Our customers run toolroom lathes and want to centre round, square and octagonal stock without setting each jaw.
We need a four-jaw self-centring lathe chuck, tightened by hand, in the standard 250 mm size.

1. Volume is 2,000 a year. Works cost should stay below 700 euros, complete.
2. It mounts on an ISO 702-1 A2-5 spindle: taper 82.563 mm at the face, 7°7.5' a side, nose 13 mm high, four M10 threads on a 104.8 mm circle and a 15.9 mm drive button on the same circle. There is no access behind the spindle flange.
3. Bar of 60 mm must pass through.
4. It must grip bars of 6 to 100 mm, rings from inside at 70 to 200 mm, and discs up to 220 mm.
5. Total static grip must reach 40 kN with no more than 200 N m on the lathe's 12 mm square key, and must stay when the key is removed.
6. Run-out on a gripped test bar must not exceed 0.10 mm.
7. It runs at up to 2,500 rpm with bar up to 50 mm, and slower with larger work.
8. From spindle face to chuck face we have 100 mm, and to the jaw tips 160 mm. The guard clears a 350 mm circle.
9. Mass must stay below 32 kg. One person fits it with a small hoist.
10. Customers keep their own soft jaws to ISO 3442, size 250: tongue 12.7 mm, cross key 19.05 mm, two M12 screws 54 mm apart.
11. It works in coolant and chips. Fitters strip, wash and grease it once a year with hand tools.
12. Our works has CNC turning and milling, broaching, sheet metal, welding, heat treatment, and round and flat grinding. Suppliers offer castings, forgings, sintered and moulded parts, bar, rings and standard hardware.

## Design

**Forty-seven millimetres of travel in a short chuck**

Bars from 6 to 100 mm mean that each jaw travels at least 47 mm, all four together. A sliding wedge is stiff and simple, but at 20 degrees it needs 47 / tan 20° = 129 mm of axial travel, and I have 100 mm for the whole chuck. Four radial screws geared together would fit, but they bring four nuts, four thrust seats and four lots of play into the centring. I choose a flat spiral on a ring, a scroll, that drives teeth on all four jaws. One piece then sets all four positions.

The pitch is 10 mm, with land and groove 5 mm each. A 5 mm pitch would halve the tooth thickness, doubling the bending stress even if twice as many teeth shared the load. It would also need 48 key turns for the 47 mm instead of 24. Three whole turns lie between mean radii of 69 and 99 mm. The steepest lead angle is atan(10 / (2π × 66.5)) = 1.4°, against a friction angle of 5.7° at 0.10, so the grip stays when the key comes out.

The spiral stands a quarter pitch further along at each slot. Identical jaws would therefore leave their noses 2.5 mm apart, so I accept four different master jaws, marked with one to four dots to match their slots.

**From the key to 40 kN**

The key turns a bevel pinion of 16 teeth against 82 on the scroll's back, a ratio of 5.125. With 180 N m at the key the scroll gets 920 N m. At a mean radius of 84 mm the spiral needs 40 kN × 0.084 m × tan 6.8° = 400 N m of that. The rest goes into the bearing and the jaw guides. My estimate for the whole train is about 60 kN with MoS2 grease, but only about 30 kN if everything runs on oil. I rate the chuck at 46 kN, size each jaw for 15 kN, and give the spiral its own grease nipple.

The tooth force is 180 N m / 17.4 mm = 10.3 kN. If the pinion overhung from its journal in the rim, the inner land of that journal would see about 33 kN. A 14 mm pilot bore in the hub takes the inner end instead, and brings the journal down to about 7 kN. Two opposite pinions balance each other and give two places for the key.

Tooth thrust and speed both push a pinion outward: 1.2 kN from the bevel, and about 0.4 kg × 0.097 m × (262 rad/s)² = 2.7 kN at 2,500 rpm. A stud screwed in from behind lies across a groove in the journal and holds it.

**Where the scroll should run**

The obvious bearing is the body's hub, but that stands inside a cavity 63 mm deep, where grinding is awkward. I put the bearing on a sleeve of the back plate, which is open to the wheel. Taper, spigot, thrust shoulder and sleeve are ground true to one axis, so the spigot's fit adds no run-out. The sleeve has 0.02 mm of play in the scroll's 132 mm bore. One driven pinion pushes the scroll sideways with 10.3 kN, which is 10,300 / (132 × 13) = 6 N/mm² on the sleeve.

**Body and length**

From the face backwards come guide ribs, spiral, crown teeth and pinions. The 45 mm pinion bores lie 61 mm behind the face and end at 83.5. A depth of 89 mm leaves 5.5 mm of rim behind them. Using the full 100 mm could add 3.8 kg and eat most of the mass margin.

The bore is 76 mm, just inside the taper's small end. The hub around it takes the spindle bolts, which go in from the front because nobody can reach behind the flange.

The ribs in the slots are 10 mm thick. A jaw gripping at half height tips with 15 kN × 55 mm = 0.83 kN m. Fully closed it has 59 mm of guide, so each end pushes with about 21 kN, and the peak shear in the ribs is about 70 N/mm². Gripping at the tips makes it about 105, and bending and the notch at the square corners still have to be worked out.

Grey iron would be cheaper, but I don't want a brittle rim with square slot corners at 33 m/s. A case-hardened alloy body would wear well and cost more than the price aim likes. Forged C45 with only the guides induction hardened does both jobs. At 2,000 a year a forging pays, since the cavity alone is about 12 kg of steel. The slots run open from bore to rim so that a T-slot cutter can pass.

**Hard pieces**

We grind round and flat faces, not spirals. A quenched ring would move and stay moved, so the scroll is 31CrMoV9, bought toughened, turned, stress relieved, milled and then nitrided, which distorts it little. Only its bore and faces are ground afterwards. Back plate and body are C45. Pinions and jaws are 16MnCr5, case hardened: the pinions turned from bar, the master jaws milled from bar, the top jaws forged with their steps.

Customers' soft jaws settle the two-piece jaw. The cross key takes the radial force and the M12 screws only hold down. The top jaw also goes on end for end, and its steps are arcs for discs in that position. All four top jaws are alike, which saves tooling.

Screws, dowel, grease nipple and ball oiler are bought. The oiler feeds the gap round the hub, and two cross holes take oil to the scroll's bearing.

**Putting it together**

The dowel is pressed into the hub, and master jaws 1 to 4 are slid into their slots to one radius. The scroll goes in from behind, spiral first, over their teeth, and the back plate's sleeve follows into it and is screwed to the hub. The pinions, 44.6 mm over their teeth, slide in through the 45 mm rim bores, and the studs lock them. Nipple and oiler follow, then the top jaws are bolted on. If only the jaws have been out, they wind back in from the rim, 1 to 4 within one turn of the scroll. On the lathe, four M10 x 70 bolts reach 15 mm into the spindle.

**Check against the brief**

1. Cost: not costed; quotes and works hours must be summed against the 700 euros before release. Local hardening of C45, forgings, identical top jaws and standard hardware serve it.
2. Spindle: met, with an 82.563 mm taper at 7°7.5', 14.5 mm deep for the 13 mm nose, bolts on 104.8 mm and a 16.3 mm pocket for the button.
3. Bar: met, 76 mm bore.
4. Work: met. Bars 5 to 118 mm, rings from about 60 to 235 mm, discs to 250 mm.
5. Grip: to be tested, at 180 N m. It depends on MoS2 grease; with oil alone I expect a miss. Holding without the key: met by the lead angle.
6. Run-out: to be tested. I estimate 0.06 mm, with the jaws ground singly and not in the assembled chuck.
7. Speed: to be tested. A jaw of about 1.2 kg with its centre at 70 mm loses 1.2 × 0.070 × 262² = 5.8 kN of its 10 kN on 50 mm bar at 2,500 rpm. Cuts must be lighter there, and larger work slower; a table of both limits has yet to be calculated.
8. Room: met. 89 mm to the face, 142.5 mm to the jaw tips, and at most about 314 mm across the jaws. Above roughly 60 mm bar the jaws stand out past the rim, so the guard matters.
9. Mass: met, 27.5 kg, with an M8 eye bolt seat in the rim for the hoist.
10. Soft jaws: met, with a 12.7 mm tongue, 19.05 mm cross key and two M12 screws 54 mm apart.
11. Service: met for stripping. Jaws wind out, studs and pinions come out, and two M8 screws jack the plate off. There are no rubber seals, so the yearly wash is needed. Whether the MoS2 grease lasts a year in coolant isn't shown: grip tests after wet running must set the greasing interval.

The tightest spot is the bevel teeth. I estimate about 1,600 N/mm² of flank pressure at 180 N m, close to what a nitrided flank bears, still to be tested. First the sum needs its load and life factors, and if it fails, the teeth must grow. So 180 N m is a true limit, and a pipe on the key would spoil the gears. Nothing stops the jaws outward either: wound too far, they leave the spiral. That makes cleaning easy, but a loose jaw can drop on a hand or fly out when the spindle starts. So each master jaw has a line milled across both sides, 65 mm from its nose, that meets the rim at 118 mm bar, the furthest it may stand out when the chuck runs. The line only warns: whoever winds the jaws out still has to look at it. The hazard stays open until each jaw gets a removable stop, which isn't in the model yet.

design.py (build123d, millimetres) builds the pieces and their assembly, and ends with product, the parts list, where each made piece names the folder of its shop programs. Its other words: bodies: what moves as one, the first standing still; joins: how the copies of a body hold; joints: a tree, each at 0 in the pose drawn; stops: copies that meet at the end of a range; couples: gears, screws, belts and cables; order: each copy with the way it comes from, and how far; show: about six seconds of the product at work; stands: false if it is held, hung or bolted down; mounted: what a wall, door or bench holds; comes_out: pulls right out; hosted: borne by the machine named in part_of; part_of: the larger machine; yearly: how many are made in a year; spec: the ratings, loads, sizes and flows of such a product.

FILE: design.py
"""Four-jaw self-centring scroll chuck, 250 mm, with two-piece jaws and a short-taper seat."""
from math import acos, asin, atan, cos, degrees, hypot, pi, radians, sin, tan

from build123d import *


# Levels are z along the axis, from the body's face toward the work; angles are from jaw 1.

# Body
BODY_R, BORE_R, REAR, RIM_CHAMFER, EDGE = 125, 38, -89, 2, 0.5
HUB_R, HUB_END, CAVITY_R, SHOULDER = 60, -72, 105, -26
FOOT_R, FOOT_END, LEAD_IN = 65.7, -35, 1  # the hub's foot reaches into the scroll and keeps chips from its bearing
JAWS, SLOT_W, SLOT_FLOOR = 4, 28, -31.5
RIB_GAP, RIB_FRONT, RIB_BACK = 19, -8, -18
PLAY, FIT = 0.05, 0.02  # of running fits, and of the ground fits that centre the work
GRIND, RUNOUT_W, RUNOUT_DEPTH = 0.15, 2.7, 0.5  # grinding stock, and run-outs for the wheel
MARK_D, MARK_DEPTH, MARK_PITCH, MARK_R = 3, 0.5, 4, 110  # one to four dots pair each master jaw with its slot

# Lifting point over the centre of mass, for a DIN 580 M8 eye bolt (140 kg), which comes out before the chuck runs
EYE_AT, EYE_Z, EYE_SPOT, EYE_SEAT, EYE_TAP, EYE_DRILL = 335, -35, 21, 0.5, 15.5, 17.5

# Spindle seat: ISO 702-1 A2-5, bolted from the front with four M10
BOLT_R, BOLT_AT, BOLT_CBORE = 52.4, 45, 20
BOLT_HOLE, BOLT_SEAT, BOLT_L = 11, -34, 70
TAPER_D, TAPER_ANGLE, TAPER_DEPTH = 82.563, 7.125, 14.5
TAPER_END = TAPER_D / 2 - TAPER_DEPTH * tan(radians(TAPER_ANGLE))
BUTTON_D, BUTTON_DEPTH, BUTTON_AT = 16.3, 8.5, 75  # pocket for the drive button

# Lubrication: the funnel nipple feeds the spiral with MoS2 grease, which the rated grip needs;
# the ball oiler feeds the gap round the hub, from where oil runs out to the scroll's bearing, the pilots and the gears
NIPPLE_R, NIPPLE_AT, NIPPLE_CBORE, NIPPLE_SEAT = 97, 45, 16, -4
NIPPLE_HEX, NIPPLE_HEAD, NIPPLE_THREAD = 9, 3, 6.5  # DIN 3405 A, M8 x 1; its socket wrench is 13.5 across
OILER_R, OILER_AT, OILER_D = 71, 240, 8
OILER_TIGHT = 0.03  # r6 in the reamed seat
NIPPLE_TAP, NIPPLE_DRILL, OILER_L, OILER_DRILL, PASSAGE_D = 12, 15, 9, 10, 4
OIL_D, OIL_R, OIL_LEAN, OIL_L = 3, 72.5, 20, 38.5  # the oil way slants inward and opens behind the hub's foot

# Scroll: an Archimedean spiral, land and groove alike; a clockwise key closes the jaws
SCROLL_R, SCROLL_FACE, SCROLL_BACK = 104, SHOULDER - PLAY, -49.5
SCROLL_BORE, COLLAR_R, CROWN_RUNOUT = 66, 71, -43
PITCH, LAND, SPIRAL_START, SPIRAL_SWEEP, SPIRAL_ARC = 10, 5, 69, 1080, 45  # whole turns balance best

# Back plate; its ring is a hardened sleeve over the hub, ground true to the taper, and takes the scroll's thrust
BEARING_R, BEARING_END = SCROLL_BORE - FIT / 2, -35.5  # the scroll runs here, as no wheel reaches the hub
PLATE_WEB, RING_IN, RING_HOLE, SCALLOP_D, OIL_Z = -81, 60.5, 19, 46, -42.5
PLATE_SCREW_AT, PLATE_SCREW_SEAT, PLATE_SCREW_L = 15, -80, 20
PLATE_HOLE, PLATE_CBORE, HUB_TAP, HUB_DRILL = 9, 15, 15, 19
THRUST = SCROLL_BACK - 2 * PLAY  # the scroll has 0.15 of end play in all
SPIGOT_R, JACK_AT = CAVITY_R, (165, 345)  # a transition fit, H6/js6; two M8 screws jack it out
DOWEL_D, DOWEL_L, DOWEL_AT, DOWEL_IN, DOWEL_DRILL = 6, 20, 270, 10, 11  # shut in between two blind holes
DOWEL_LEAD, DOWEL_SLIP = 1.2, 0.02  # an m6 pin, tight in H7 in the hub and free in F7 in the plate

# Straight bevel gears, stub teeth
MODULE, PINION_TEETH, CROWN_TEETH, BACKLASH = 2.5, 16, 82, 0.3
PRESSURE_ANGLE = 31  # what a 60 degree form cutter leaves along the sloping root
ADDENDUM, DEDENDUM, ROOT_R = 0.9 * MODULE, 1.2 * MODULE, 0.3 * MODULE  # contact ratio 1.2
CROWN_GAP = pi * MODULE / 2 + 0.35  # wider than the tooth, so that the pinion's tips stay as broad as the crown's
TOE, HEEL = 76, MODULE * CROWN_TEETH / 2  # ends of the teeth, from the axis
PITCH_CONE = atan(PINION_TEETH / CROWN_TEETH)
CONE_L = hypot(HEEL, MODULE * PINION_TEETH / 2)
PINION_TIP = tan(PITCH_CONE + ADDENDUM / CONE_L)
CROWN_TIP = tan(PITCH_CONE - ADDENDUM / CONE_L)
CROWN_VEE = PITCH_CONE + CROWN_GAP / 2 / tan(radians(PRESSURE_ANGLE)) / CONE_L

# Pinions; lengths are from the chuck's axis
PINION_AT, PINION_Z, MASTER_MARK_Z = (65, 245), -61, -32  # a dot marks the first as the master pinion
CROWN_AT = PINION_AT[0] + 180 / CROWN_TEETH  # the first gap: a tooth of the crown stands in each pinion
PILOT_D, PILOT_END, SHANK_D, SHANK_END, NECK_D = 14, 48, 18, HUB_R + 0.2, 32
JOURNAL_D, JOURNAL_START, PINION_END = 45, 106.5, 122.5
GROOVE_D, GROOVE_W, GROOVE_AT = 37, 6.8, 114.5
SQUARE, SQUARE_CORNER, SQUARE_DEPTH = 12.1, 0.8, 16  # socket for a 12 mm square key
SQUARE_DRILL, SQUARE_DRILLED = 12.5, 19

# Retaining studs, M8: each lies across the side of a pinion's groove
STUD_OFFSET, STUD_HEAD_D, STUD_HEAD_H, STUD_SLOT_W, STUD_SLOT_DEPTH = 22, 11, 4, 1.6, 2
STUD_RELIEF, STUD_THREAD, STUD_PIN_D, STUD_L = 2, 11, 6.6, 42
STUD_CBORE, STUD_TAP, STUD_DRILL = 12, 17, 48

# Jaws; x runs outward from the nose
OPEN, MOST_OPEN = 20, 59  # radius of the noses as set, and at the end of the range
LIMIT_W, LIMIT_X = 1, (BODY_R**2 - (SLOT_W / 2)**2) ** 0.5 - MOST_OPEN  # a line that meets the rim at the end of the range
JAW_L, NOSE_W, MASTER_W, TOP_W = 95, 4.5, 27.5, 33
TOOTH_ROOT, TOOTH_TIP, TOOTH_W, JAW_TEETH = -25.7, -31, 4.9, 9
TOOTH_ROUND, CONTACT = 65, PITCH / 2 / pi  # tighter than any turn of the spiral, which bears so far off the middle
TOOTH_STOCK, TOOTH_RELIEF = 0.1, 40  # the round flank is ground where it bears, and falls away to both ends
NOSE_LEAN = 1 / 2500  # the noses close at their tips first, and lie parallel once the jaws tip under load

# Jaw joint: ISO 3442 tongue and groove, size 250, two M12
SEAT, KEY_X, KEY_W, KEY_H, SCREW_SPACING = 4.5, 49, 19.05, 3, 54
TONGUE_W, TONGUE_H, JOINT_DEPTH = 12.7, 3, 4
SCREW_X = (KEY_X - SCREW_SPACING / 2, KEY_X + SCREW_SPACING / 2)
SCREW_SEAT, SCREW_CBORE = (28, 15), 20
SCREW_L, SCREW_HOLE, TONGUE_GAP, JAW_TAP, JAW_DRILL = (40, 25), 13.5, 16, 19, 23

# The steps are arcs about the point where the axis lies when the jaws are reversed: (radius, level of the floor)
JAW_TOP, STEP_CENTRE, STEP_RUNOUT, STEP_RUNOUT_DEPTH, TOP_CHAMFER = 53.5, 148, 5.5, 1.5, 0.8
STEPS, RELIEFS = ((125, 42), (91, 28)), ((104.5, 41), (68, 25.5))
STEP_LANDS = (45.5, 79)  # radii about the axis as set: these round lands at the corners grip in a bore
SERRATION_W, SERRATION_DEPTH = 2.5, 1
NOSE_SERRATIONS, MASTER_SERRATIONS, STEP_SERRATIONS = range(12, 49, 6), range(-18, 1, 6), (2, 6.5)

M8, M8_FINE, M12 = (8, 6.8), (8, 7), (12, 10.2)  # thread and tap drill
UP, DOWN = (Align.CENTER, Align.CENTER, Align.MIN), (Align.CENTER, Align.CENTER, Align.MAX)
FLIP = Rot(180, 0, 0)


def polar(r, angle):
    return Vector(r, 0).rotate(Axis.Z, angle)


def radial(angle, level, r=0):
    """A plane that looks outward, r from the axis."""
    return Plane((0, 0, level), x_dir=polar(1, angle + 90), z_dir=polar(1, angle)).offset(r)


def dots(number, x):
    return [Vector(x, (k - (number - 1) / 2) * MARK_PITCH) for k in range(number)]


JAW_AT = [k * 360 / JAWS for k in range(JAWS)]
BOLTS = [polar(BOLT_R, BOLT_AT + a) for a in JAW_AT]
PLATE_SCREWS = [polar(BOLT_R, PLATE_SCREW_AT + a) for a in JAW_AT]
STUDS = [Vector(GROOVE_AT, STUD_OFFSET).rotate(Axis.Z, a) for a in PINION_AT]
NIPPLE, OILER, BUTTON = polar(NIPPLE_R, NIPPLE_AT), polar(OILER_R, OILER_AT), polar(BOLT_R, BUTTON_AT)
DOWEL, JACKS = polar(BOLT_R, DOWEL_AT), [polar(BOLT_R, a) for a in JACK_AT]
PINIONS = [radial(a, PINION_Z) for a in PINION_AT]
SLOT_MARKS = [dot.rotate(Axis.Z, a) for n, a in enumerate(JAW_AT, 1) for dot in dots(n, MARK_R)]
OIL_WAY = Plane(Rot(0, 0, OILER_AT) * Pos(OIL_R, 0, 0) * Rot(0, OIL_LEAN, 0))
NOSE = Plane((0, 0, JAW_TOP), z_dir=(1, 0, NOSE_LEAN))


def from_behind(points, level):
    return [Pos(p.X, p.Y, level) * FLIP for p in points]


def make_body():
    with BuildPart() as body:
        Cylinder(BODY_R, -REAR, align=DOWN)
        chamfer(body.edges().filter_by(GeomType.CIRCLE), RIM_CHAMFER)
        with BuildSketch(Plane.XZ):  # bore, and the gear cavity round the hub
            Polygon((0, 0), (0, REAR), (CAVITY_R + EDGE, REAR), (CAVITY_R, REAR + EDGE), (CAVITY_R, SHOULDER),
                    (FOOT_R, SHOULDER), (FOOT_R, FOOT_END + LEAD_IN), (FOOT_R - LEAD_IN, FOOT_END), (HUB_R, FOOT_END),
                    (HUB_R, HUB_END + EDGE), (HUB_R - EDGE, HUB_END), (BORE_R, HUB_END),
                    (BORE_R, -EDGE), (BORE_R + EDGE, 0), align=None)
        revolve(mode=Mode.SUBTRACT)
        for plane in (Plane.XZ, Plane.YZ):  # jaw slots with their guide ribs
            with BuildSketch(plane):
                Rectangle(SLOT_W, -2 * SLOT_FLOOR)
                with Locations((0, (RIB_FRONT + RIB_BACK) / 2)):
                    Rectangle(SLOT_W, RIB_FRONT - RIB_BACK, mode=Mode.SUBTRACT)
                    Rectangle(RIB_GAP, RIB_FRONT - RIB_BACK)
            extrude(amount=BODY_R, both=True, mode=Mode.SUBTRACT)
        with Locations(*BOLTS):
            CounterBoreHole(BOLT_HOLE / 2, BOLT_CBORE / 2, -BOLT_SEAT)
        with Locations(NIPPLE):
            CounterBoreHole(M8_FINE[0] / 2, NIPPLE_CBORE / 2, -NIPPLE_SEAT, NIPPLE_TAP)
            CounterBoreHole(PASSAGE_D / 2, M8_FINE[1] / 2, NIPPLE_DRILL, -SHOULDER)
        with Locations(OILER):
            Hole(OILER_D / 2, OILER_DRILL)
        with Locations(OIL_WAY):
            Hole(OIL_D / 2, OIL_L)
        with Locations(OIL_WAY.offset(-OIL_L)):
            Cone(0, OIL_D / 2, 0.3 * OIL_D, align=DOWN, mode=Mode.SUBTRACT)
        with Locations(*from_behind([DOWEL], HUB_END)):
            Hole(DOWEL_D / 2, DOWEL_DRILL)
        with Locations(*from_behind(PLATE_SCREWS, HUB_END)):
            CounterBoreHole(M8[1] / 2, M8[0] / 2, HUB_TAP, HUB_DRILL)
        with Locations(*from_behind(STUDS, REAR)):
            CounterBoreHole(M8[1] / 2, M8[0] / 2, STUD_TAP, STUD_DRILL)
            Hole(STUD_CBORE / 2, STUD_HEAD_H)
        with Locations(*[plane.offset(BODY_R) for plane in PINIONS]):  # journal and pilot seats, in line
            CounterBoreHole(PILOT_D / 2, JOURNAL_D / 2, BODY_R - TOE, BODY_R - PILOT_END + 2)
        with Locations(radial(EYE_AT, EYE_Z, BODY_R)):
            CounterBoreHole(M8[1] / 2, M8[0] / 2, EYE_TAP, EYE_DRILL)
            Hole(EYE_SPOT / 2, EYE_SEAT)
        with Locations(*[Pos(p.X, p.Y, SLOT_FLOOR) for p in SLOT_MARKS], radial(PINION_AT[0], MASTER_MARK_Z, BODY_R)):
            Hole(MARK_D / 2, MARK_DEPTH)
    return body.part


def spiral(angle, offset=0):
    """A point of the spiral, so far outside the middle of its land."""
    return polar(SPIRAL_START + PITCH * angle / 360 + offset, angle)


def spiral_land():
    with BuildSketch() as land:
        with BuildLine():
            for side in (-LAND / 2, LAND / 2):
                for a in range(0, SPIRAL_SWEEP, SPIRAL_ARC):
                    ThreePointArc(spiral(a, side), spiral(a + SPIRAL_ARC / 2, side), spiral(a + SPIRAL_ARC, side))
            ends = [Line(spiral(a, -LAND / 2), spiral(a, LAND / 2)) for a in (0, SPIRAL_SWEEP)]
        make_face()
        fillet([land.vertices().sort_by_distance(v)[0] for end in ends for v in end.vertices()], 0.4 * LAND)
    return land.sketch


def make_scroll():
    with BuildPart() as gap:  # a vee with a round root, running to the cone's apex
        with BuildSketch(Plane((0, 0, PINION_Z), x_dir=(0, 1, 0), z_dir=(cos(CROWN_VEE), 0, sin(CROWN_VEE)))) as vee:
            half = 3 * MODULE * tan(radians(PRESSURE_ANGLE))
            Polygon((0, 0), (-half, -3 * MODULE), (half, -3 * MODULE), align=None)
            fillet(vee.vertices().sort_by(Axis.Y)[-1], ROOT_R)
        extrude(amount=CONE_L + 2 * MODULE)
        split(bisect_by=Plane.YZ.offset(TOE - 1))
    with BuildPart() as scroll:
        with BuildSketch(Plane.XZ):
            Polygon((SCROLL_BORE, SLOT_FLOOR), (SCROLL_BORE, SCROLL_BACK + EDGE), (SCROLL_BORE + EDGE, SCROLL_BACK),
                    (COLLAR_R, SCROLL_BACK), (COLLAR_R, CROWN_RUNOUT), (TOE, CROWN_RUNOUT), (TOE, PINION_Z + TOE * CROWN_TIP),
                    (SCROLL_R, PINION_Z + SCROLL_R * CROWN_TIP), (SCROLL_R, SLOT_FLOOR), align=None)
        revolve()
        with PolarLocations(0, CROWN_TEETH, CROWN_AT):
            add(gap.part, mode=Mode.SUBTRACT)
        with BuildSketch(Plane.XY.offset(SLOT_FLOOR)):
            add(spiral_land())
        extrude(amount=SCROLL_FACE - SLOT_FLOOR)
    return scroll.part


def pinion_gap():
    """The space between two teeth at the heel: spherical involute flanks and a round root."""
    base = asin(sin(PITCH_CONE) * cos(radians(PRESSURE_ANGLE)))
    foot, over = PITCH_CONE - MODULE / CONE_L, PITCH_CONE + MODULE / CONE_L

    def involute(cone):
        return acos(cos(cone) / cos(base)) / sin(base) - acos(tan(base) / tan(cone))

    half = (pi - (CROWN_GAP - BACKLASH) / MODULE) / PINION_TEETH - involute(PITCH_CONE)
    cones = [foot + (over - foot) * k / 6 for k in range(7)]
    left, right = ([polar(HEEL * tan(c), side * degrees(half + involute(c))) for c in cones] for side in (1, -1))
    with BuildSketch() as gap:
        with BuildLine():
            Spline(left)
            Spline(right)
            ThreePointArc(left[0], (HEEL * tan(PITCH_CONE - DEDENDUM / CONE_L), 0), right[0])
            ThreePointArc(left[-1], (HEEL * tan(over), 0), right[-1])
        make_face()
    return gap.sketch


def pinion_outline(stock=0):
    """(radius, length) from pilot to socket end, with grinding stock on pilot and journal."""
    pilot, journal = (PILOT_D - PLAY) / 2 + stock, (JOURNAL_D - PLAY) / 2 + stock
    edge = EDGE + stock
    return [(pilot - edge, PILOT_END), (pilot, PILOT_END + edge), (pilot, SHANK_END), (SHANK_D / 2, SHANK_END),
            (SHANK_D / 2, TOE), (TOE * PINION_TIP, TOE), (HEEL * PINION_TIP, HEEL), (journal, JOURNAL_START),
            (journal, PINION_END - edge), (journal - edge, PINION_END)]


def make_pinion():
    with BuildPart() as gap:
        for z in (TOE, HEEL):
            with BuildSketch(Plane.XY.offset(z)):
                add(pinion_gap())
                scale(by=z / HEEL, about=(0, 0, 0))
        loft()
    with BuildPart() as pinion:
        with BuildSketch(Plane.XZ):
            Polygon((0, PILOT_END), *pinion_outline(), (0, PINION_END), align=None)
            with Locations((NECK_D / 2, HEEL)):  # run-out behind the teeth
                Rectangle(JOURNAL_D, JOURNAL_START - HEEL, align=Align.MIN, mode=Mode.SUBTRACT)
            with Locations((GROOVE_D / 2, GROOVE_AT - GROOVE_W / 2)):
                Rectangle(JOURNAL_D, GROOVE_W, align=Align.MIN, mode=Mode.SUBTRACT)
        revolve()
        with PolarLocations(0, PINION_TEETH):
            add(gap.part, mode=Mode.SUBTRACT)
        with Locations((0, 0, PINION_END)):
            Hole(SQUARE_DRILL / 2, SQUARE_DRILLED)
        with BuildSketch(Plane.XY.offset(PINION_END)):
            RectangleRounded(SQUARE, SQUARE, SQUARE_CORNER)
        extrude(amount=-SQUARE_DEPTH, mode=Mode.SUBTRACT)
    return pinion.part


def make_stud():
    with BuildPart() as stud:
        Cylinder(STUD_HEAD_D / 2, STUD_HEAD_H, align=UP)
        Cylinder(STUD_PIN_D / 2, STUD_L, align=DOWN)
        with Locations((0, 0, -STUD_RELIEF)):
            Cylinder(M8[0] / 2, STUD_THREAD - STUD_RELIEF, align=DOWN)
        rims = stud.edges().filter_by(GeomType.CIRCLE).group_by(Axis.Z)
        chamfer([rims[k].sort_by(SortBy.RADIUS)[-1] for k in (0, 1)], EDGE)
        with Locations((0, 0, STUD_HEAD_H)):
            Box(STUD_HEAD_D + 1, STUD_SLOT_W, STUD_SLOT_DEPTH, align=DOWN, mode=Mode.SUBTRACT)
    return stud.part


def make_back_plate():
    with BuildPart() as plate:
        with BuildSketch(Plane.XZ) as section:
            Polygon((TAPER_D / 2, REAR), (SPIGOT_R, REAR), (SPIGOT_R, PLATE_WEB - EDGE), (SPIGOT_R - EDGE, PLATE_WEB),
                    (COLLAR_R, PLATE_WEB), (COLLAR_R, THRUST), (BEARING_R, THRUST), (BEARING_R, BEARING_END - EDGE),
                    (BEARING_R - EDGE, BEARING_END), (RING_IN, BEARING_END), (RING_IN, HUB_END), (BORE_R, HUB_END),
                    (BORE_R, REAR + TAPER_DEPTH), (TAPER_END, REAR + TAPER_DEPTH), align=None)
            chamfer(section.vertices().sort_by_distance((TAPER_D / 2, REAR))[0], LEAD_IN)
        revolve()
        with Locations(*[plane.offset(SPIGOT_R) for plane in PINIONS]):  # the pinions pass over the web and through the ring
            CounterBoreHole(RING_HOLE / 2, SCALLOP_D / 2, SPIGOT_R - TOE, SPIGOT_R - HUB_R + 1)
        with Locations(*[radial(a, OIL_Z, BEARING_R) for a in PINION_AT]):  # oil holes, where the bearing carries least
            Hole(OIL_D / 2, BEARING_R - HUB_R)
        with Locations((DOWEL.X, DOWEL.Y, HUB_END)):
            Hole((DOWEL_D + DOWEL_SLIP) / 2, DOWEL_DRILL)
        with Locations(*from_behind(JACKS, REAR)):
            Hole(M8[0] / 2)
        with Locations(*from_behind(BOLTS, REAR)):
            Hole(BOLT_HOLE / 2)
        with Locations(*from_behind(PLATE_SCREWS, REAR)):
            CounterBoreHole(PLATE_HOLE / 2, PLATE_CBORE / 2, PLATE_SCREW_SEAT - REAR)
        with Locations(*from_behind([BUTTON], REAR)):
            Hole(BUTTON_D / 2, BUTTON_DEPTH)
    return plate.part


def jaw_outline(width, pointed_tail):
    """Bevels of 45 degrees let the four noses close on one another."""
    with BuildSketch() as outline:
        Rectangle(JAW_L, width, align=(Align.MIN, Align.CENTER))
        chamfer(outline.vertices() if pointed_tail else outline.vertices().group_by(Axis.X)[0], (width - NOSE_W) / 2)
    return outline.sketch


def first_tooth(number):
    """Each jaw's teeth lie a quarter pitch further from its nose than those of the jaw before."""
    return (SPIRAL_START + PITCH / 2 - OPEN) % PITCH + (number - 1) * PITCH / JAWS


def master_jaw(number):
    with BuildPart() as jaw:
        with BuildSketch(Plane.XY.offset(TOOTH_ROOT)):
            add(jaw_outline(MASTER_W, False))
        extrude(amount=SEAT + TONGUE_H - TOOTH_ROOT)
        with BuildSketch(mode=Mode.PRIVATE) as tooth:  # thickest on the spiral's line of contact
            with Locations((TOOTH_W / 2 - TOOTH_ROUND, CONTACT)):
                Circle(TOOTH_ROUND)
            with Locations((TOOTH_W / 2 + TOOTH_STOCK - TOOTH_RELIEF, CONTACT)):
                Circle(TOOTH_RELIEF, mode=Mode.INTERSECT)
            split(bisect_by=Plane.YZ.offset(-TOOTH_W / 2))  # the inner flank is ground flat, not hollow
        with BuildSketch(Plane.XY.offset(TOOTH_TIP)):
            with Locations(*[(first_tooth(number) + k * PITCH, 0) for k in range(JAW_TEETH)]):
                add(tooth.sketch)
            add(jaw_outline(MASTER_W, False), mode=Mode.INTERSECT)
        extrude(amount=TOOTH_ROOT - TOOTH_TIP)
        with BuildSketch(Plane.YZ):  # guide grooves, and the seats beside the tongue
            groove = RIB_FRONT - RIB_BACK + FIT
            with Locations(((RIB_GAP - FIT) / 2 - RUNOUT_DEPTH, (RIB_FRONT + RIB_BACK) / 2)):
                Rectangle(MASTER_W, groove, align=(Align.MIN, Align.CENTER))
                Rectangle(2 * RUNOUT_DEPTH, groove - 2 * RUNOUT_W, mode=Mode.SUBTRACT)
            with Locations(((TONGUE_W - FIT) / 2, SEAT)):
                Rectangle(MASTER_W, TONGUE_H, align=Align.MIN)
                Rectangle(RUNOUT_W, RUNOUT_DEPTH, align=(Align.MIN, Align.MAX))
            mirror(about=Plane.YZ)
        extrude(amount=JAW_L, mode=Mode.SUBTRACT)
        with Locations((KEY_X, 0, SEAT)):
            Box(KEY_W, MASTER_W, 2 * JOINT_DEPTH, mode=Mode.SUBTRACT)
        with Locations(*[(x, 0, SEAT - RUNOUT_DEPTH) for x in SCREW_X]):  # the tongue is broken at the screws
            Cylinder(TONGUE_GAP / 2, 2 * TONGUE_H, align=UP, mode=Mode.SUBTRACT)
            CounterBoreHole(M12[1] / 2, M12[0] / 2, JAW_TAP, JAW_DRILL)
        with Locations(*[(0, 0, z) for z in MASTER_SERRATIONS]):
            Box(2 * SERRATION_DEPTH, MASTER_W, SERRATION_W, align=UP, mode=Mode.SUBTRACT)
        with Locations(*[(LIMIT_X, side * MASTER_W / 2, SEAT) for side in (1, -1)]):  # no further out when the chuck runs
            Box(LIMIT_W, 2 * MARK_DEPTH, SEAT - RIB_FRONT, align=DOWN, mode=Mode.SUBTRACT)
        with Locations(*from_behind(dots(number, first_tooth(number) + PITCH / 2), TOOTH_ROOT)):
            Hole(MARK_D / 2, MARK_DEPTH)
        split(bisect_by=NOSE)
    return jaw.part


def make_master_jaw_1():
    return master_jaw(1)


def make_master_jaw_2():
    return master_jaw(2)


def make_master_jaw_3():
    return master_jaw(3)


def make_master_jaw_4():
    return master_jaw(4)


def riser_x(radius, y):
    return STEP_CENTRE - (radius**2 - y**2) ** 0.5


def make_top_jaw():
    with BuildPart() as jaw:
        with BuildSketch(Plane.XY.offset(SEAT)):
            add(jaw_outline(TOP_W, True))
        extrude(amount=JAW_TOP - SEAT)
        chamfer(jaw.edges().group_by(Axis.Z)[-1], TOP_CHAMFER)
        for radius, floor in STEPS + RELIEFS:
            with Locations((STEP_CENTRE, 0, floor)):
                Cylinder(radius, JAW_TOP, align=UP, mode=Mode.SUBTRACT)
        for (radius, floor), land in zip(STEPS, STEP_LANDS):
            with BuildSketch(Plane.XY.offset(floor)), Locations((-OPEN, 0)):  # round lands
                Circle(land + STEP_RUNOUT)
                Circle(land, mode=Mode.SUBTRACT)
            extrude(amount=JAW_TOP, mode=Mode.SUBTRACT)
            with BuildSketch(Plane.XY.offset(floor - STEP_RUNOUT_DEPTH)), Locations((STEP_CENTRE, 0)):  # groove at the foot
                Circle(radius - GRIND)
                Circle(radius - STEP_RUNOUT, mode=Mode.SUBTRACT)
            extrude(amount=JAW_TOP, mode=Mode.SUBTRACT)
            with Locations(*[(STEP_CENTRE, 0, floor + z) for z in STEP_SERRATIONS]):
                Cylinder(radius + SERRATION_DEPTH, SERRATION_W, align=UP, mode=Mode.SUBTRACT)
        with Locations(*[(0, 0, z) for z in NOSE_SERRATIONS]):
            Box(2 * SERRATION_DEPTH, TOP_W, SERRATION_W, align=UP, mode=Mode.SUBTRACT)
        with Locations((KEY_X, 0, SEAT)):  # cross key
            Box(KEY_W + 2 * RUNOUT_W, TOP_W, RUNOUT_DEPTH, align=UP, mode=Mode.SUBTRACT)
            Box(KEY_W - FIT, TOP_W, 2 * KEY_H)
        with BuildSketch(Plane.YZ), Locations((0, SEAT)):  # groove for the tongue, ground up to its round corners
            RectangleRounded(TONGUE_W - 2 * GRIND, 2 * JOINT_DEPTH, EDGE)
            Rectangle(TONGUE_W, 2 * (JOINT_DEPTH - EDGE))
        extrude(amount=JAW_L, mode=Mode.SUBTRACT)
        for x, seat in zip(SCREW_X, SCREW_SEAT):
            with Locations((x, 0, JAW_TOP)):
                CounterBoreHole(SCREW_HOLE / 2, SCREW_CBORE / 2, JAW_TOP - seat)
        split(bisect_by=NOSE)
    return jaw.part


def make_cap_screw(d, length):
    """ISO 4762"""
    head, socket = {8: (13, 6), 10: (16, 8), 12: (18, 10)}[d]
    with BuildPart() as screw:
        Cylinder(head / 2, d, align=UP)
        chamfer(screw.edges().sort_by(Axis.Z)[-1], d / 10)
        Cylinder(d / 2, length, align=DOWN)
        chamfer(screw.edges().sort_by(Axis.Z)[0], 0.6)
        with BuildSketch(Plane.XY.offset(d)):
            RegularPolygon(socket / 2, 6, major_radius=False)
        extrude(amount=-0.55 * d, mode=Mode.SUBTRACT)
    return screw.part


def make_dowel():
    """ISO 8734"""
    with BuildPart() as dowel:
        with Locations((0, 0, DOWEL_LEAD)):
            Cylinder(DOWEL_D / 2, DOWEL_L - DOWEL_LEAD, align=UP)
        fillet(dowel.edges().sort_by(Axis.Z)[-1], 0.08 * DOWEL_D)
        Cone(DOWEL_D / 2 - DOWEL_LEAD * tan(radians(15)), DOWEL_D / 2, DOWEL_LEAD, align=UP)
    return dowel.part


def make_grease_nipple():
    """DIN 3405 A, M8 x 1: a hexagon with a funnel, shut by a ball"""
    with BuildPart() as nipple:
        with BuildSketch():
            RegularPolygon(NIPPLE_HEX / 2, 6, major_radius=False)
        extrude(amount=NIPPLE_HEAD)
        Cylinder(M8_FINE[0] / 2, NIPPLE_THREAD, align=DOWN)
        with Locations((0, 0, NIPPLE_HEAD)):
            Cone(1.5, 3.5, 2, align=DOWN, mode=Mode.SUBTRACT)
        Sphere(1.5)
    return nipple.part


def make_oiler():
    """DIN 3410 F: a sleeve, shut by a ball"""
    with BuildPart() as oiler:
        Cylinder((OILER_D + OILER_TIGHT) / 2, OILER_L, align=DOWN)
        chamfer(oiler.edges().filter_by(GeomType.CIRCLE), EDGE)
        Cone(1.8, 2.4, 1, align=DOWN, mode=Mode.SUBTRACT)
        with Locations((0, 0, -2.2)):
            Sphere(2)
    return oiler.part


CHUCK = Location((0, 0, BODY_R), (90, 0, 0))

if __name__ == "__main__":
    slots = [CHUCK * Rot(0, 0, a) * Pos(OPEN, 0, 0) for a in JAW_AT]
    pinion, stud, top_jaw = make_pinion(), make_stud(), make_top_jaw()
    long_screw, short_screw = (make_cap_screw(12, length) for length in SCREW_L)
    plate_screw, bolt = make_cap_screw(8, PLATE_SCREW_L), make_cap_screw(10, BOLT_L)
    assembly = Compound(children=[
        CHUCK * make_body(),  # Body-1
        CHUCK * make_scroll(),  # Scroll-1
        CHUCK * make_back_plate(),  # Back plate-1
        CHUCK * Pos(DOWEL.X, DOWEL.Y, HUB_END + DOWEL_IN) * FLIP * make_dowel(),  # Dowel-1
        *[CHUCK * plane.location * pinion for plane in PINIONS],  # Pinion
        *[CHUCK * place * stud for place in from_behind(STUDS, REAR + STUD_HEAD_H)],  # Retaining stud
        *[CHUCK * place * plate_screw for place in from_behind(PLATE_SCREWS, PLATE_SCREW_SEAT)],  # Plate screw
        slots[0] * make_master_jaw_1(),  # Master jaw 1-1
        slots[1] * make_master_jaw_2(),  # Master jaw 2-1
        slots[2] * make_master_jaw_3(),  # Master jaw 3-1
        slots[3] * make_master_jaw_4(),  # Master jaw 4-1
        *[slot * top_jaw for slot in slots],  # Top jaw
        *[slot * Pos(SCREW_X[0], 0, SCREW_SEAT[0]) * long_screw for slot in slots],  # Long jaw screw
        *[slot * Pos(SCREW_X[1], 0, SCREW_SEAT[1]) * short_screw for slot in slots],  # Short jaw screw
        *[CHUCK * Pos(p.X, p.Y, BOLT_SEAT) * bolt for p in BOLTS],  # Mounting bolt
        CHUCK * Pos(NIPPLE.X, NIPPLE.Y, NIPPLE_SEAT) * make_grease_nipple(),  # Grease nipple-1
        CHUCK * Pos(OILER) * make_oiler(),  # Oiler-1
    ])


def outward(angle):
    return [cos(radians(angle)), 0, sin(radians(angle))]


def copies(name, count=JAWS):
    return [f"{name}-{k + 1}" for k in range(count)]


NUMBERS = range(1, JAWS + 1)
FRONT, BEHIND = [0, -1, 0], [0, 1, 0]
RATIO, FEED = CROWN_TEETH / PINION_TEETH, PITCH / 360
STROKE = [NOSE_W / 2 - OPEN, MOST_OPEN - OPEN]  # the noses grip 5 to 118, and close a little further before the bevels meet
KEY_TORQUE, GRIP = 180, 46000  # N m, and N on all jaws together

product = {
    "name": "Four-jaw self-centring lathe chuck, 250 mm",
    "yearly": 2000,
    "part_of": "lathe",
    "stands": False,
    "mounted": ["Back plate-1", *copies("Mounting bolt")],
    "pieces": {
        "Body": {"folder": "body", "material": "steel C45", "finish": "ground steel"},
        "Scroll": {"folder": "scroll", "material": "nitriding steel 31CrMoV9", "finish": "steel"},
        "Back plate": {"folder": "back_plate", "material": "steel C45", "finish": "ground steel"},
        "Pinion": {"folder": "pinion", "material": "case-hardening steel 16MnCr5", "finish": "blackened steel"},
        "Retaining stud": {"folder": "stud", "material": "steel C45", "finish": "blackened steel", "threads": [
            {"male": True, "d": 8, "pitch": 1.25, "from": [0, 0, -STUD_RELIEF], "to": [0, 0, -STUD_THREAD]}]},
        **{f"Master jaw {n}": {"folder": f"master_jaw_{n}", "material": "case-hardening steel 16MnCr5", "finish": "steel"}
           for n in NUMBERS},
        "Top jaw": {"folder": "top_jaw", "material": "case-hardening steel 16MnCr5", "finish": "ground steel"},
        # all cap screws are class 12.9 and are locked by their preload; the names give only their sizes
        "Long jaw screw": {"bought": f"ISO4762 M12x{SCREW_L[0]}", "finish": "blackened steel"},
        "Short jaw screw": {"bought": f"ISO4762 M12x{SCREW_L[1]}", "finish": "blackened steel"},
        "Plate screw": {"bought": f"ISO4762 M8x{PLATE_SCREW_L}", "finish": "blackened steel"},
        "Mounting bolt": {"bought": f"ISO4762 M10x{BOLT_L}", "finish": "blackened steel", "hosted": True},
        "Dowel": {"bought": f"hardened dowel pin {DOWEL_D} m6 x {DOWEL_L}, steel, ISO 8734", "material": "hardened steel, 60 HRC",
                  "finish": "ground steel", "grams": 3.5},
        "Grease nipple": {"bought": "funnel grease nipple DIN 3405 A M8x1", "material": "steel", "finish": "zinc steel", "grams": 3,
                          "threads": [{"male": True, "d": 8, "pitch": 1, "from": [0, 0, 0], "to": [0, 0, -NIPPLE_THREAD]}]},
        "Oiler": {"bought": "press-in ball oiler DIN 3410 F 8", "material": "steel", "finish": "zinc steel", "grams": 2},
    },
    "bodies": {
        "body": ["Body-1", "Back plate-1"],
        "scroll": ["Scroll-1"],
        "pinion 1": ["Pinion-1"],
        "pinion 2": ["Pinion-2"],
        **{f"jaw {n}": [f"Master jaw {n}-1", f"Top jaw-{n}", f"Long jaw screw-{n}", f"Short jaw screw-{n}"] for n in NUMBERS},
    },
    "joins": [["Oiler-1", "Body-1", "press"], ["Dowel-1", "Body-1", "press"]],
    # the ranges are those for gripping: nothing stops the jaws outward, and further turns wind them off the spiral
    "joints": [
        *[{"name": f"pinion {n}", "type": "hinge", "on": "body", "moves": f"pinion {n}", "axis": outward(a),
           "at": (CHUCK * plane.offset(GROOVE_AT).location).position, "range": [s / FEED * RATIO for s in STROKE]}
          for n, a, plane in zip(NUMBERS, PINION_AT, PINIONS)],
        {"name": "scroll", "type": "hinge", "on": "body", "moves": "scroll", "at": [0, -SLOT_FLOOR, BODY_R], "axis": BEHIND,
         "range": [s / FEED for s in STROKE]},
        *[{"name": f"jaw {n}", "type": "slide", "on": "body", "moves": f"jaw {n}", "at": [0, -RIB_FRONT, BODY_R],
           "axis": outward(a), "range": STROKE, "comes_out": True} for n, a in zip(NUMBERS, JAW_AT)],
    ],
    "stops": [{"joint": "pinion 1", "at": STROKE[0] / FEED * RATIO, "between": ["Top jaw-1", "Top jaw-2"]}],
    "couples": [
        {"follows": "scroll", "drive": "pinion 1", "ratio": 1 / RATIO, "between": ["Scroll-1", "Pinion-1"]},
        {"follows": "pinion 2", "drive": "scroll", "ratio": RATIO, "between": ["Pinion-2", "Scroll-1"]},
        *[{"follows": f"jaw {n}", "drive": "scroll", "ratio": FEED, "between": [f"Master jaw {n}-1", "Scroll-1"]} for n in NUMBERS],
    ],
    "order": [
        {"put": ["Body-1"]},
        {"put": ["Dowel-1"], "from": BEHIND, "travel": 35},
        *[{"put": [f"Master jaw {n}-1"], "from": outward(a), "travel": 110} for n, a in zip(NUMBERS, JAW_AT)],
        {"put": ["Scroll-1"], "from": BEHIND, "travel": 70},
        {"put": ["Back plate-1"], "from": BEHIND, "travel": 60},
        {"put": copies("Plate screw"), "from": BEHIND, "travel": 40},
        *[{"put": [f"Pinion-{n}"], "from": outward(a), "travel": 85} for n, a in zip(NUMBERS, PINION_AT)],
        {"put": copies("Retaining stud", 2), "from": BEHIND, "travel": 50},
        {"put": ["Grease nipple-1", "Oiler-1"], "from": FRONT, "travel": 20},
        {"put": copies("Top jaw"), "from": FRONT, "travel": 20},
        {"put": copies("Long jaw screw") + copies("Short jaw screw"), "from": FRONT, "travel": 70},
        {"put": copies("Mounting bolt"), "from": FRONT, "travel": 160},  # on the lathe, into its spindle
    ],
    "show": [
        {"move": {"pinion 1": STROKE[0] / FEED * RATIO}, "seconds": 1.5},
        {"move": {"pinion 1": STROKE[1] / FEED * RATIO}, "seconds": 3},
        {"move": {"pinion 1": 0}, "seconds": 2},
    ],
    "spec": {
        "size": [2 * BODY_R, None, 2 * BODY_R],
        "grams": 27500,
        "mates": [["Back plate-1", "A2-5 chuck"]],
        "work": [{"drive": "pinion 1", "by": "arm", "out": "jaw 1", "travel": STROKE[1] - STROKE[0],
                  "newtons": GRIP / JAWS, "rated": KEY_TORQUE * 1000}],
        "loads": [{"joint": "pinion 1", "newton_metres": KEY_TORQUE},
                  *[{"on": f"Top jaw-{n}", "newtons": GRIP / JAWS, "way": outward(a),
                     "at": (CHUCK * Rot(0, 0, a) * Pos(OPEN, 0, JAW_TOP / 2)).position} for n, a in zip(NUMBERS, JAW_AT)]],
    },
}
